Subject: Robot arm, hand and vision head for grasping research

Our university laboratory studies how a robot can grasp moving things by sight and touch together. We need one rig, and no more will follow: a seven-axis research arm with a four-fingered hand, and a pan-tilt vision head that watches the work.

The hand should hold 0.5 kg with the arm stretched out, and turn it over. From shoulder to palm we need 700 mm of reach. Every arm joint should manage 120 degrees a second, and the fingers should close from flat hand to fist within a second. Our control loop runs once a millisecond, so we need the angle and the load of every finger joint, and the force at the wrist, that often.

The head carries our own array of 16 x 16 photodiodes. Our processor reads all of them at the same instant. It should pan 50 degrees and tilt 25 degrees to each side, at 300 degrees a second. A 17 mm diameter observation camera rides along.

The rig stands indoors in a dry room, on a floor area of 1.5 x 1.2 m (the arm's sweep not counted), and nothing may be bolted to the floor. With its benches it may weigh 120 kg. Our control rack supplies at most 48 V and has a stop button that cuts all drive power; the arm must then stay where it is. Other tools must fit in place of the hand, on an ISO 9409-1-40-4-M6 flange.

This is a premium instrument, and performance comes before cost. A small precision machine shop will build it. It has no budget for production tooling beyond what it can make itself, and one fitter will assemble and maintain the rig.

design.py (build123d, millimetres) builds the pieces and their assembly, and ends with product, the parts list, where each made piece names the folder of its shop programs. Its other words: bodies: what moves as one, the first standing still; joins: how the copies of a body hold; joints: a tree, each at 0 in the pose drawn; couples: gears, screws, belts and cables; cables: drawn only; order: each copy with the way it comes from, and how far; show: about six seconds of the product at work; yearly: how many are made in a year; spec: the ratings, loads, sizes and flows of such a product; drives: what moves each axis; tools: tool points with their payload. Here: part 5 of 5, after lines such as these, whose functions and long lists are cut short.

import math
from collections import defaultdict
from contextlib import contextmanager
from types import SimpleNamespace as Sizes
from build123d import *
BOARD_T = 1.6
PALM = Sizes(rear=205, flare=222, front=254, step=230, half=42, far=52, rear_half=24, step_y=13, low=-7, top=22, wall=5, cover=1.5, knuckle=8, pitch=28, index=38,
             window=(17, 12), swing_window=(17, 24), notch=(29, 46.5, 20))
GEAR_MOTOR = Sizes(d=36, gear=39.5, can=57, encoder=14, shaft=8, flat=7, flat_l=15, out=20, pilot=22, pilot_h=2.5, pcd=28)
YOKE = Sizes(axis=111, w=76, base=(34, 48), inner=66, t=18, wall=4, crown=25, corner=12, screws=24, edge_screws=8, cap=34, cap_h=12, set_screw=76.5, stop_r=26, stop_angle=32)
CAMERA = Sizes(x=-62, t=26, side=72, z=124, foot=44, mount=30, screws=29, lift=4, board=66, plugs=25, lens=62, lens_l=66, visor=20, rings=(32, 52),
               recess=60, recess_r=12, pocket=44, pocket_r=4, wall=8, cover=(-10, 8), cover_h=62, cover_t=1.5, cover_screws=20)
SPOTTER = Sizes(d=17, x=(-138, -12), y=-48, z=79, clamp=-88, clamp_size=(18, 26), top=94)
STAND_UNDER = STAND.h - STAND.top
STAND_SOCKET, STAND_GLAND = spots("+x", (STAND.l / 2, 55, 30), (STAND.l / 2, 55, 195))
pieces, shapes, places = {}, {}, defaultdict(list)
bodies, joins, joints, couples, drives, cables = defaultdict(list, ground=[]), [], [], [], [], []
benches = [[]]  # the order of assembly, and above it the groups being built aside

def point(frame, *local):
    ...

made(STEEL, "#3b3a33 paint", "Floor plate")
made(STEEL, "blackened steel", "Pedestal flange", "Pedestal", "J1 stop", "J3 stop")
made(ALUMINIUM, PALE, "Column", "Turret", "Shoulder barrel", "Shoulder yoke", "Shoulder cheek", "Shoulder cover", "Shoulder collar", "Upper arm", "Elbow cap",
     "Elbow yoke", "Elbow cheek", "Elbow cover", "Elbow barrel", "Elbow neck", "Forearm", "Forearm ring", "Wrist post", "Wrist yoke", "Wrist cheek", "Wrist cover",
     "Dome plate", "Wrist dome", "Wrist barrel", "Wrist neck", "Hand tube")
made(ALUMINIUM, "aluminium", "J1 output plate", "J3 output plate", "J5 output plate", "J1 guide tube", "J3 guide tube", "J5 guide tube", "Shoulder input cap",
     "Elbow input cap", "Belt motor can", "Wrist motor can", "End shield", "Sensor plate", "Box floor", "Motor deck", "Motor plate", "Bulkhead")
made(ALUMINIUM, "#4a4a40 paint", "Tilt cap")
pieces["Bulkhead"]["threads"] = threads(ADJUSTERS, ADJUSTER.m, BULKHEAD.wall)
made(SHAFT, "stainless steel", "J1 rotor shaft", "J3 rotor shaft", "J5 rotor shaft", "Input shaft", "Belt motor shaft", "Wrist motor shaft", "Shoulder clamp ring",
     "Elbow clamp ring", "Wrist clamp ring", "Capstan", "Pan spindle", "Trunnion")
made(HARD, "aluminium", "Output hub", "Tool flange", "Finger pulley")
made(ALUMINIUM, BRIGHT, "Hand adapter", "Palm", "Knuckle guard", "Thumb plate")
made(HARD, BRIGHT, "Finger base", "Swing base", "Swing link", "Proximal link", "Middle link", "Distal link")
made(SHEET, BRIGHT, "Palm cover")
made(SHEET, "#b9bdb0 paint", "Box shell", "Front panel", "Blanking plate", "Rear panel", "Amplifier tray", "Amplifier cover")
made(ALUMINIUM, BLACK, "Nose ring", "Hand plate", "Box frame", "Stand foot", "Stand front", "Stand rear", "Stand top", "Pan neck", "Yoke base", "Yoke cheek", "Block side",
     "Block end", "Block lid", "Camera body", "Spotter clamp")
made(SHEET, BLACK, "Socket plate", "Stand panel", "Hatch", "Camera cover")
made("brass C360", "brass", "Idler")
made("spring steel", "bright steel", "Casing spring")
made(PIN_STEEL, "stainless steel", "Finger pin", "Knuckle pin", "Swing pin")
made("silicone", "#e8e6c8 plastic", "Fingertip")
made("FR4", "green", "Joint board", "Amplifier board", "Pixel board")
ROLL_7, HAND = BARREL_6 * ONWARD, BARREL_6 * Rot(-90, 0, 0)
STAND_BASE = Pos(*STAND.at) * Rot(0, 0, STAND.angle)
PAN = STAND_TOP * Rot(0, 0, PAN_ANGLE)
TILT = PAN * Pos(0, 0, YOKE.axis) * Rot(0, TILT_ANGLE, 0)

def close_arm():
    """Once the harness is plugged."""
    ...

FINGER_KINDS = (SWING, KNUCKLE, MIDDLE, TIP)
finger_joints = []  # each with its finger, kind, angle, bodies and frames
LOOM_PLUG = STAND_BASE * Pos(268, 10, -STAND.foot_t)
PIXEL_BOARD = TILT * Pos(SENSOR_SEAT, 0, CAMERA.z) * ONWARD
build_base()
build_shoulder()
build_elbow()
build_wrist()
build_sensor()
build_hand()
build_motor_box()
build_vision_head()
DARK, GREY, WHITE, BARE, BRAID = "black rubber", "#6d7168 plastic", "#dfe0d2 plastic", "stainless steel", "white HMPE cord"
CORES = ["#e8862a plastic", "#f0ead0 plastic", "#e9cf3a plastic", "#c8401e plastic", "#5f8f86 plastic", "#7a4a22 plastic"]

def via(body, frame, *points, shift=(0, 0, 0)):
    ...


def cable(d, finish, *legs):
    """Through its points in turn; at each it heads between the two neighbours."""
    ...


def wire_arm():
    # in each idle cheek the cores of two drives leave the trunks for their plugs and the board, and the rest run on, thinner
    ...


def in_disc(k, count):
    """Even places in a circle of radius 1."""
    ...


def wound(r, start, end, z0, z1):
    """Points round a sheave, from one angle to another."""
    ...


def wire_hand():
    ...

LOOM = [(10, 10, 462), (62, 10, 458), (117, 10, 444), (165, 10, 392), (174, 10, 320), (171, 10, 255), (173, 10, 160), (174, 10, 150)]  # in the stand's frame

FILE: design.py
def wire_head():
    cable(50, "#17170f rubber", via("head", STAND_BASE, *LOOM[:3]), via("ground", STAND_BASE, *LOOM[3:]))
    for x, y, z in LOOM[-3:-1]:  # two cords are tied round it
        cable(3, DARK, via("ground", STAND_BASE, *wound(26, 0, 405, 0, 3), shift=(x, y, z)))
    for k in range(24):
        u, v = in_disc(k, 24)
        row, y = k % 12, CAMERA.plugs if k < 12 else -CAMERA.plugs
        cable(3.6, CORES[k % 6], via("head", PIXEL_BOARD, (3.7 * row - 20.4, y, BOARD_T + 2), (3.7 * row - 20.4, y, 14)), via("head", STAND_BASE, (LOOM[0][0] + 4, 10 + 0.64 * y, LOOM[0][2] + 16 - 3 * row)))
        cable(4, CORES[k % 6], via("ground", STAND_BASE, (174 + 19 * u, 10 + 19 * v, 152), (182 + 21 * u, 10 + 21 * v, 112), (203 + 17 * u, 10 + 28 * v, 66 + 12 * u)),
              via("ground", LOOM_PLUG, (-26, 4.4 * row - 24, 17 + y / 6), (0, 4.4 * row - 24, 11 + y / 6)))
    s = SPOTTER
    cable(6, GREY, via("head", TILT, (s.x[1], s.y, s.z), (s.x[1] + 22, s.y, s.z + 3)), via("head", STAND_BASE, (52, -45, 460), (102, -45, 479), (140, -45, 466)),
          via("ground", STAND_BASE, (159, -45, 415), (163, -45, 340), (158, -45, 268), (165, -45, 158), (179, -45, 86), (204, -40, 40)), via("ground", LOOM_PLUG, (-24, -32, 14), (0, -31, 11)))
    end, socket = -GEAR_MOTOR.gear - GEAR_MOTOR.can - GEAR_MOTOR.encoder, STAND_BASE * STAND_SOCKET
    cable(5, DARK, via("ground", STAND_BASE * Pos(0, 0, STAND_UNDER), (0, 0, end), (4, 2, end - 25), (50, 30, end - 75)), via("ground", socket, (0, 0, -35), (0, 0, -10)))
    cable(5, DARK, via("yoke", PAN * Pos(0, YOKE.inner + YOKE.t, YOKE.axis), (0, -end, 0), (5, 17 - end, -20), (20, 14 - end, -60)),
          via("ground", STAND_BASE, (60, 190, 190), (130, 150, 135), (200, 100, 160)),
          via("ground", STAND_BASE * STAND_GLAND, (7, 9, 52), (0, 0, 30), (0, 0, 16), (0, 0, -6), (0, 0, -18), (8, 0, -35), (40, 0, -55), (125, 0, -58)), via("ground", socket, (-3, 3, -30), (0, 3, -10)))


wire_arm()
close_arm()
wire_hand()
wire_head()


def grip(fingers, thumb):
    """The angles of swing, knuckle, middle and tip joint."""
    return {joint.name: (thumb if joint.finger == "thumb" else fingers)[FINGER_KINDS.index(joint.kind)] - joint.angle for joint in finger_joints}


SHOW = [{"move": {"pan": 29, "tilt": 8, "J1": 20, "J2": 18, "J3": -10, "J4": -32, "J5": -20, "J6": 22, "J7": 25, **grip((-12, -28, 0, 0), (0, -45, 5, 0))}, "seconds": 1.6},
        {"move": {"pan": 48, "tilt": -1, "J1": 8, "J2": 24, "J3": 0, "J4": -58, "J5": 0, "J6": 36, "J7": 0}, "seconds": 1.3},
        {"move": grip((0, -18, 32, 36), (8, -42, 42, 34)), "seconds": 0.6},
        {"move": {"pan": 46, "tilt": 22, "J1": -10, "J2": 34, "J3": 6, "J4": -48, "J5": 30, "J6": 25, "J7": -60}, "seconds": 1.5},
        {"move": {joint["joint"]: 0 for joint in drives}, "seconds": 1.5}]


def depth_of(body):
    return 0 if body == "ground" else 1 + depth_of(next(joint["on"] for joint in joints if joint["moves"] == body))


def copies(piece):
    shape, *sizes = shapes[piece]
    solid = shape(*sizes)
    return [place * solid for place in places[piece]]


if __name__ == "__main__":
    assembly = Compound(children=[
        *copies("Floor plate"),  # Floor plate
        *copies("Pedestal flange"),  # Pedestal flange
        *copies("Pedestal"),  # Pedestal
        *copies("Column"),  # Column
        *copies("J1 rotor shaft"),  # J1 rotor shaft
        *copies("J1 stop"),  # J1 stop
        *copies("J1 output plate"),  # J1 output plate
        *copies("J1 guide tube"),  # J1 guide tube
        *copies("Shoulder barrel"),  # Shoulder barrel
        *copies("Turret"),  # Turret
        *copies("Shoulder yoke"),  # Shoulder yoke
        *copies("Belt motor can"),  # Belt motor can
        *copies("Belt motor shaft"),  # Belt motor shaft
        *copies("End shield"),  # End shield
        *copies("Shoulder collar"),  # Shoulder collar
        *copies("Upper arm"),  # Upper arm
        *copies("J3 rotor shaft"),  # J3 rotor shaft
        *copies("J3 stop"),  # J3 stop
        *copies("J3 output plate"),  # J3 output plate
        *copies("J3 guide tube"),  # J3 guide tube
        *copies("Shoulder cheek"),  # Shoulder cheek
        *copies("Joint board"),  # Joint board
        *copies("Shoulder clamp ring"),  # Shoulder clamp ring
        *copies("Input shaft"),  # Input shaft
        *copies("Shoulder input cap"),  # Shoulder input cap
        *copies("Shoulder cover"),  # Shoulder cover
        *copies("Elbow yoke"),  # Elbow yoke
        *copies("Elbow cap"),  # Elbow cap
        *copies("Elbow barrel"),  # Elbow barrel
        *copies("Elbow neck"),  # Elbow neck
        *copies("Forearm"),  # Forearm
        *copies("J5 rotor shaft"),  # J5 rotor shaft
        *copies("Forearm ring"),  # Forearm ring
        *copies("J5 output plate"),  # J5 output plate
        *copies("J5 guide tube"),  # J5 guide tube
        *copies("Elbow cheek"),  # Elbow cheek
        *copies("Elbow clamp ring"),  # Elbow clamp ring
        *copies("Elbow input cap"),  # Elbow input cap
        *copies("Elbow cover"),  # Elbow cover
        *copies("Wrist post"),  # Wrist post
        *copies("Wrist yoke"),  # Wrist yoke
        *copies("Wrist barrel"),  # Wrist barrel
        *copies("Wrist neck"),  # Wrist neck
        *copies("Hand tube"),  # Hand tube
        *copies("Nose ring"),  # Nose ring
        *copies("Output hub"),  # Output hub
        *copies("Tool flange"),  # Tool flange
        *copies("Wrist clamp ring"),  # Wrist clamp ring
        *copies("Wrist motor can"),  # Wrist motor can
        *copies("Wrist motor shaft"),  # Wrist motor shaft
        *copies("Wrist cheek"),  # Wrist cheek
        *copies("Dome plate"),  # Dome plate
        *copies("Wrist dome"),  # Wrist dome
        *copies("Sensor plate"),  # Sensor plate
        *copies("Hand plate"),  # Hand plate
        *copies("Hand adapter"),  # Hand adapter
        *copies("Palm"),  # Palm
        *copies("Thumb plate"),  # Thumb plate
        *copies("Swing base"),  # Swing base
        *copies("Swing link"),  # Swing link
        *copies("Finger pulley"),  # Finger pulley
        *copies("Swing pin"),  # Swing pin
        *copies("Proximal link"),  # Proximal link
        *copies("Idler"),  # Idler
        *copies("Knuckle pin"),  # Knuckle pin
        *copies("Middle link"),  # Middle link
        *copies("Finger pin"),  # Finger pin
        *copies("Distal link"),  # Distal link
        *copies("Fingertip"),  # Fingertip
        *copies("Finger base"),  # Finger base
        *copies("Knuckle guard"),  # Knuckle guard
        *copies("Palm cover"),  # Palm cover
        *copies("Box floor"),  # Box floor
        *copies("Bulkhead"),  # Bulkhead
        *copies("Casing spring"),  # Casing spring
        *copies("Motor deck"),  # Motor deck
        *copies("Box frame"),  # Box frame
        *copies("Motor plate"),  # Motor plate
        *copies("Capstan"),  # Capstan
        *copies("Front panel"),  # Front panel
        *copies("Blanking plate"),  # Blanking plate
        *copies("Rear panel"),  # Rear panel
        *copies("Box shell"),  # Box shell
        *copies("Amplifier tray"),  # Amplifier tray
        *copies("Amplifier board"),  # Amplifier board
        *copies("Amplifier cover"),  # Amplifier cover
        *copies("Stand top"),  # Stand top
        *copies("Pan neck"),  # Pan neck
        *copies("Pan spindle"),  # Pan spindle
        *copies("Stand rear"),  # Stand rear
        *copies("Stand front"),  # Stand front
        *copies("Stand foot"),  # Stand foot
        *copies("Stand panel"),  # Stand panel
        *copies("Hatch"),  # Hatch
        *copies("Yoke base"),  # Yoke base
        *copies("Block lid"),  # Block lid
        *copies("Camera body"),  # Camera body
        *copies("Pixel board"),  # Pixel board
        *copies("Camera cover"),  # Camera cover
        *copies("Spotter clamp"),  # Spotter clamp
        *copies("Block side"),  # Block side
        *copies("Trunnion"),  # Trunnion
        *copies("Block end"),  # Block end
        *copies("Yoke cheek"),  # Yoke cheek
        *copies("Tilt cap"),  # Tilt cap
        *copies("Wrist cover"),  # Wrist cover
        *copies("Socket plate"),  # Socket plate
        *copies("Arm power socket"),  # Arm power socket
        *copies("Arm signal socket"),  # Arm signal socket
        *copies("Base power plug"),  # Base power plug
        *copies("Base signal plug"),  # Base signal plug
        *copies("Bearing 25x37x7 inner ring"),  # Bearing 25x37x7 inner ring
        *copies("Bearing 25x37x7 outer ring"),  # Bearing 25x37x7 outer ring
        *copies("Bearing 40x52x7 inner ring"),  # Bearing 40x52x7 inner ring
        *copies("Bearing 40x52x7 outer ring"),  # Bearing 40x52x7 outer ring
        *copies("Bearing 4x11x4 inner ring"),  # Bearing 4x11x4 inner ring
        *copies("Bearing 4x11x4 outer ring"),  # Bearing 4x11x4 outer ring
        *copies("Bearing 50x65x7 inner ring"),  # Bearing 50x65x7 inner ring
        *copies("Bearing 50x65x7 outer ring"),  # Bearing 50x65x7 outer ring
        *copies("Bearing 60x78x10 inner ring"),  # Bearing 60x78x10 inner ring
        *copies("Bearing 60x78x10 outer ring"),  # Bearing 60x78x10 outer ring
        *copies("Bearing 6x13x5 inner ring"),  # Bearing 6x13x5 inner ring
        *copies("Bearing 6x13x5 outer ring"),  # Bearing 6x13x5 outer ring
        *copies("Bearing 8x16x5 inner ring"),  # Bearing 8x16x5 inner ring
        *copies("Bearing 8x16x5 outer ring"),  # Bearing 8x16x5 outer ring
        *copies("Belt motor rotor"),  # Belt motor rotor
        *copies("Belt motor stator"),  # Belt motor stator
        *copies("Belt motor winding"),  # Belt motor winding
        *copies("Box bench"),  # Box bench
        *copies("Button screw M2.5x6"),  # Button screw M2.5x6
        *copies("Button screw M2.5x8"),  # Button screw M2.5x8
        *copies("Button screw M3x10"),  # Button screw M3x10
        *copies("Button screw M3x14"),  # Button screw M3x14
        *copies("Button screw M3x16"),  # Button screw M3x16
        *copies("Button screw M3x6"),  # Button screw M3x6
        *copies("Button screw M3x8"),  # Button screw M3x8
        *copies("Button screw M4x12"),  # Button screw M4x12
        *copies("Button screw M4x8"),  # Button screw M4x8
        *copies("Cable coupling"),  # Cable coupling
        *copies("Cable gland"),  # Cable gland
        *copies("Cap screw M2.5x10"),  # Cap screw M2.5x10
        *copies("Cap screw M2.5x8"),  # Cap screw M2.5x8
        *copies("Cap screw M2x14"),  # Cap screw M2x14
        *copies("Cap screw M2x6"),  # Cap screw M2x6
        *copies("Cap screw M3x10"),  # Cap screw M3x10
        *copies("Cap screw M3x12"),  # Cap screw M3x12
        *copies("Cap screw M3x14"),  # Cap screw M3x14
        *copies("Cap screw M3x16"),  # Cap screw M3x16
        *copies("Cap screw M3x20"),  # Cap screw M3x20
        *copies("Cap screw M3x25"),  # Cap screw M3x25
        *copies("Cap screw M3x35"),  # Cap screw M3x35
        *copies("Cap screw M3x40"),  # Cap screw M3x40
        *copies("Cap screw M3x8"),  # Cap screw M3x8
        *copies("Cap screw M4x10"),  # Cap screw M4x10
        *copies("Cap screw M4x14"),  # Cap screw M4x14
        *copies("Cap screw M4x16"),  # Cap screw M4x16
        *copies("Cap screw M4x20"),  # Cap screw M4x20
        *copies("Cap screw M4x30"),  # Cap screw M4x30
        *copies("Cap screw M5x16"),  # Cap screw M5x16
        *copies("Cap screw M5x20"),  # Cap screw M5x20
        *copies("Cap screw M5x40"),  # Cap screw M5x40
        *copies("Cap screw M6x16"),  # Cap screw M6x16
        *copies("Cap screw M8x30"),  # Cap screw M8x30
        *copies("Casing adjuster"),  # Casing adjuster
        *copies("Casing collar"),  # Casing collar
        *copies("Countersunk screw M2.5x10"),  # Countersunk screw M2.5x10
        *copies("Countersunk screw M2.5x12"),  # Countersunk screw M2.5x12
        *copies("Countersunk screw M2.5x6"),  # Countersunk screw M2.5x6
        *copies("Countersunk screw M3x10"),  # Countersunk screw M3x10
        *copies("Countersunk screw M3x12"),  # Countersunk screw M3x12
        *copies("Countersunk screw M3x16"),  # Countersunk screw M3x16
        *copies("Countersunk screw M3x20"),  # Countersunk screw M3x20
        *copies("Countersunk screw M3x8"),  # Countersunk screw M3x8
        *copies("Countersunk screw M4x12"),  # Countersunk screw M4x12
        *copies("Countersunk screw M4x16"),  # Countersunk screw M4x16
        *copies("Countersunk screw M6x16"),  # Countersunk screw M6x16
        *copies("Crossed roller bearing 25x41x8 inner ring"),  # Crossed roller bearing 25x41x8 inner ring
        *copies("Crossed roller bearing 25x41x8 outer ring"),  # Crossed roller bearing 25x41x8 outer ring
        *copies("Dowel 2x6"),  # Dowel 2x6
        *copies("Dowel 3x8"),  # Dowel 3x8
        *copies("Dowel 4x10"),  # Dowel 4x10
        *copies("Dowel 4x8"),  # Dowel 4x8
        *copies("Dowel 6x12"),  # Dowel 6x12
        *copies("Elbow belt"),  # Elbow belt
        *copies("Elbow bush"),  # Elbow bush
        *copies("Elbow power plug"),  # Elbow power plug
        *copies("Elbow signal plug"),  # Elbow signal plug
        *copies("Encoder plug"),  # Encoder plug
        *copies("Finger motor"),  # Finger motor
        *copies("Finger motor shaft"),  # Finger motor shaft
        *copies("Finger socket A"),  # Finger socket A
        *copies("Finger socket B"),  # Finger socket B
        *copies("Finger socket C"),  # Finger socket C
        *copies("Foot"),  # Foot
        *copies("Foot pad"),  # Foot pad
        *copies("Foot wheel"),  # Foot wheel
        *copies("Force sensor"),  # Force sensor
        *copies("Hand cable tie"),  # Hand cable tie
        *copies("Head motor"),  # Head motor
        *copies("Head motor shaft"),  # Head motor shaft
        *copies("Head socket"),  # Head socket
        *copies("Home magnet"),  # Home magnet
        *copies("J1 home magnet"),  # J1 home magnet
        *copies("J1 reducer housing"),  # J1 reducer housing
        *copies("J1 reducer input"),  # J1 reducer input
        *copies("J1 reducer output"),  # J1 reducer output
        *copies("J1 rotor"),  # J1 rotor
        *copies("J1 stator"),  # J1 stator
        *copies("J1 winding"),  # J1 winding
        *copies("J2 harness tie"),  # J2 harness tie
        *copies("J3 harness tie"),  # J3 harness tie
        *copies("J3 home magnet"),  # J3 home magnet
        *copies("J3 reducer housing"),  # J3 reducer housing
        *copies("J3 reducer input"),  # J3 reducer input
        *copies("J3 reducer output"),  # J3 reducer output
        *copies("J3 rotor"),  # J3 rotor
        *copies("J3 stator"),  # J3 stator
        *copies("J3 winding"),  # J3 winding
        *copies("J4 harness tie"),  # J4 harness tie
        *copies("J5 harness tie"),  # J5 harness tie
        *copies("J5 home magnet"),  # J5 home magnet
        *copies("J5 reducer housing"),  # J5 reducer housing
        *copies("J5 reducer input"),  # J5 reducer input
        *copies("J5 reducer output"),  # J5 reducer output
        *copies("J5 rotor"),  # J5 rotor
        *copies("J5 stator"),  # J5 stator
        *copies("J5 winding"),  # J5 winding
        *copies("J6 harness tie"),  # J6 harness tie
        *copies("Lead bush 3.2x6"),  # Lead bush 3.2x6
        *copies("Lead bush 3.5x10"),  # Lead bush 3.5x10
        *copies("Lens barrel"),  # Lens barrel
        *copies("Lens glass"),  # Lens glass
        *copies("Lens ring"),  # Lens ring
        *copies("Lip seal 28x35x4"),  # Lip seal 28x35x4
        *copies("Lip seal 6x10x2"),  # Lip seal 6x10x2
        *copies("Lock nut M5"),  # Lock nut M5
        *copies("Loom plug"),  # Loom plug
        *copies("Loom tie"),  # Loom tie
        *copies("Motor brake"),  # Motor brake
        *copies("Motor brake disc"),  # Motor brake disc
        *copies("Motor encoder reader"),  # Motor encoder reader
        *copies("Motor encoder ring"),  # Motor encoder ring
        *copies("Motor plug"),  # Motor plug
        *copies("Motor socket A"),  # Motor socket A
        *copies("Motor socket B"),  # Motor socket B
        *copies("Nut M3"),  # Nut M3
        *copies("Panel nut M12"),  # Panel nut M12
        *copies("Panel nut M16"),  # Panel nut M16
        *copies("Panel nut M20"),  # Panel nut M20
        *copies("Panel nut M25"),  # Panel nut M25
        *copies("Potentiometer"),  # Potentiometer
        *copies("Potentiometer rotor"),  # Potentiometer rotor
        *copies("Pulley 18 teeth"),  # Pulley 18 teeth
        *copies("Pulley 36 teeth"),  # Pulley 36 teeth
        *copies("Rack socket"),  # Rack socket
        *copies("Roll brake"),  # Roll brake
        *copies("Roll brake disc"),  # Roll brake disc
        *copies("Roll encoder reader"),  # Roll encoder reader
        *copies("Roll encoder ring"),  # Roll encoder ring
        *copies("Roll wave washer"),  # Roll wave washer
        *copies("Rubber foot"),  # Rubber foot
        *copies("Sensor socket"),  # Sensor socket
        *copies("Set screw M2x5"),  # Set screw M2x5
        *copies("Set screw M3x4"),  # Set screw M3x4
        *copies("Set screw M4x10"),  # Set screw M4x10
        *copies("Set screw M4x5"),  # Set screw M4x5
        *copies("Set screw M4x6"),  # Set screw M4x6
        *copies("Shoulder belt"),  # Shoulder belt
        *copies("Shoulder bush"),  # Shoulder bush
        *copies("Shoulder power plug"),  # Shoulder power plug
        *copies("Shoulder signal plug"),  # Shoulder signal plug
        *copies("Size 14 circular spline"),  # Size 14 circular spline
        *copies("Size 14 flexspline"),  # Size 14 flexspline
        *copies("Size 14 wave generator"),  # Size 14 wave generator
        *copies("Size 17 circular spline"),  # Size 17 circular spline
        *copies("Size 17 flexspline"),  # Size 17 flexspline
        *copies("Size 17 wave generator"),  # Size 17 wave generator
        *copies("Size 20 circular spline"),  # Size 20 circular spline
        *copies("Size 20 flexspline"),  # Size 20 flexspline
        *copies("Size 20 wave generator"),  # Size 20 wave generator
        *copies("Spacer 5x3"),  # Spacer 5x3
        *copies("Spacer 6x5"),  # Spacer 6x5
        *copies("Spotter camera"),  # Spotter camera
        *copies("Stand bench"),  # Stand bench
        *copies("Standoff M3x18"),  # Standoff M3x18
        *copies("Stop pin 5x14"),  # Stop pin 5x14
        *copies("Stop pin 6x14"),  # Stop pin 6x14
        *copies("Strain gauge"),  # Strain gauge
        *copies("Tie saddle"),  # Tie saddle
        *copies("Washer M5"),  # Washer M5
        *copies("Wave washer"),  # Wave washer
        *copies("Wrist bush"),  # Wrist bush
        *copies("Wrist motor rotor"),  # Wrist motor rotor
        *copies("Wrist motor stator"),  # Wrist motor stator
        *copies("Wrist motor winding"),  # Wrist motor winding
    ])

product = {
    "name": "Seven-axis research arm with a wire-driven hand and a vision head",
    "yearly": 1,
    "pieces": pieces,
    "bodies": dict(bodies),
    "joins": joins,
    "joints": sorted(joints, key=lambda joint: depth_of(joint["on"])),
    "couples": couples,
    "drives": drives,
    "tools": [{"on": "Palm-1", "at": point(HAND, PALM.front + 30, 0, -20), "payload_kg": 0.5}],
    "cables": cables,
    "order": benches[0],
    "show": SHOW,
    "spec": {"grams": 112000, "volts": 48},
}
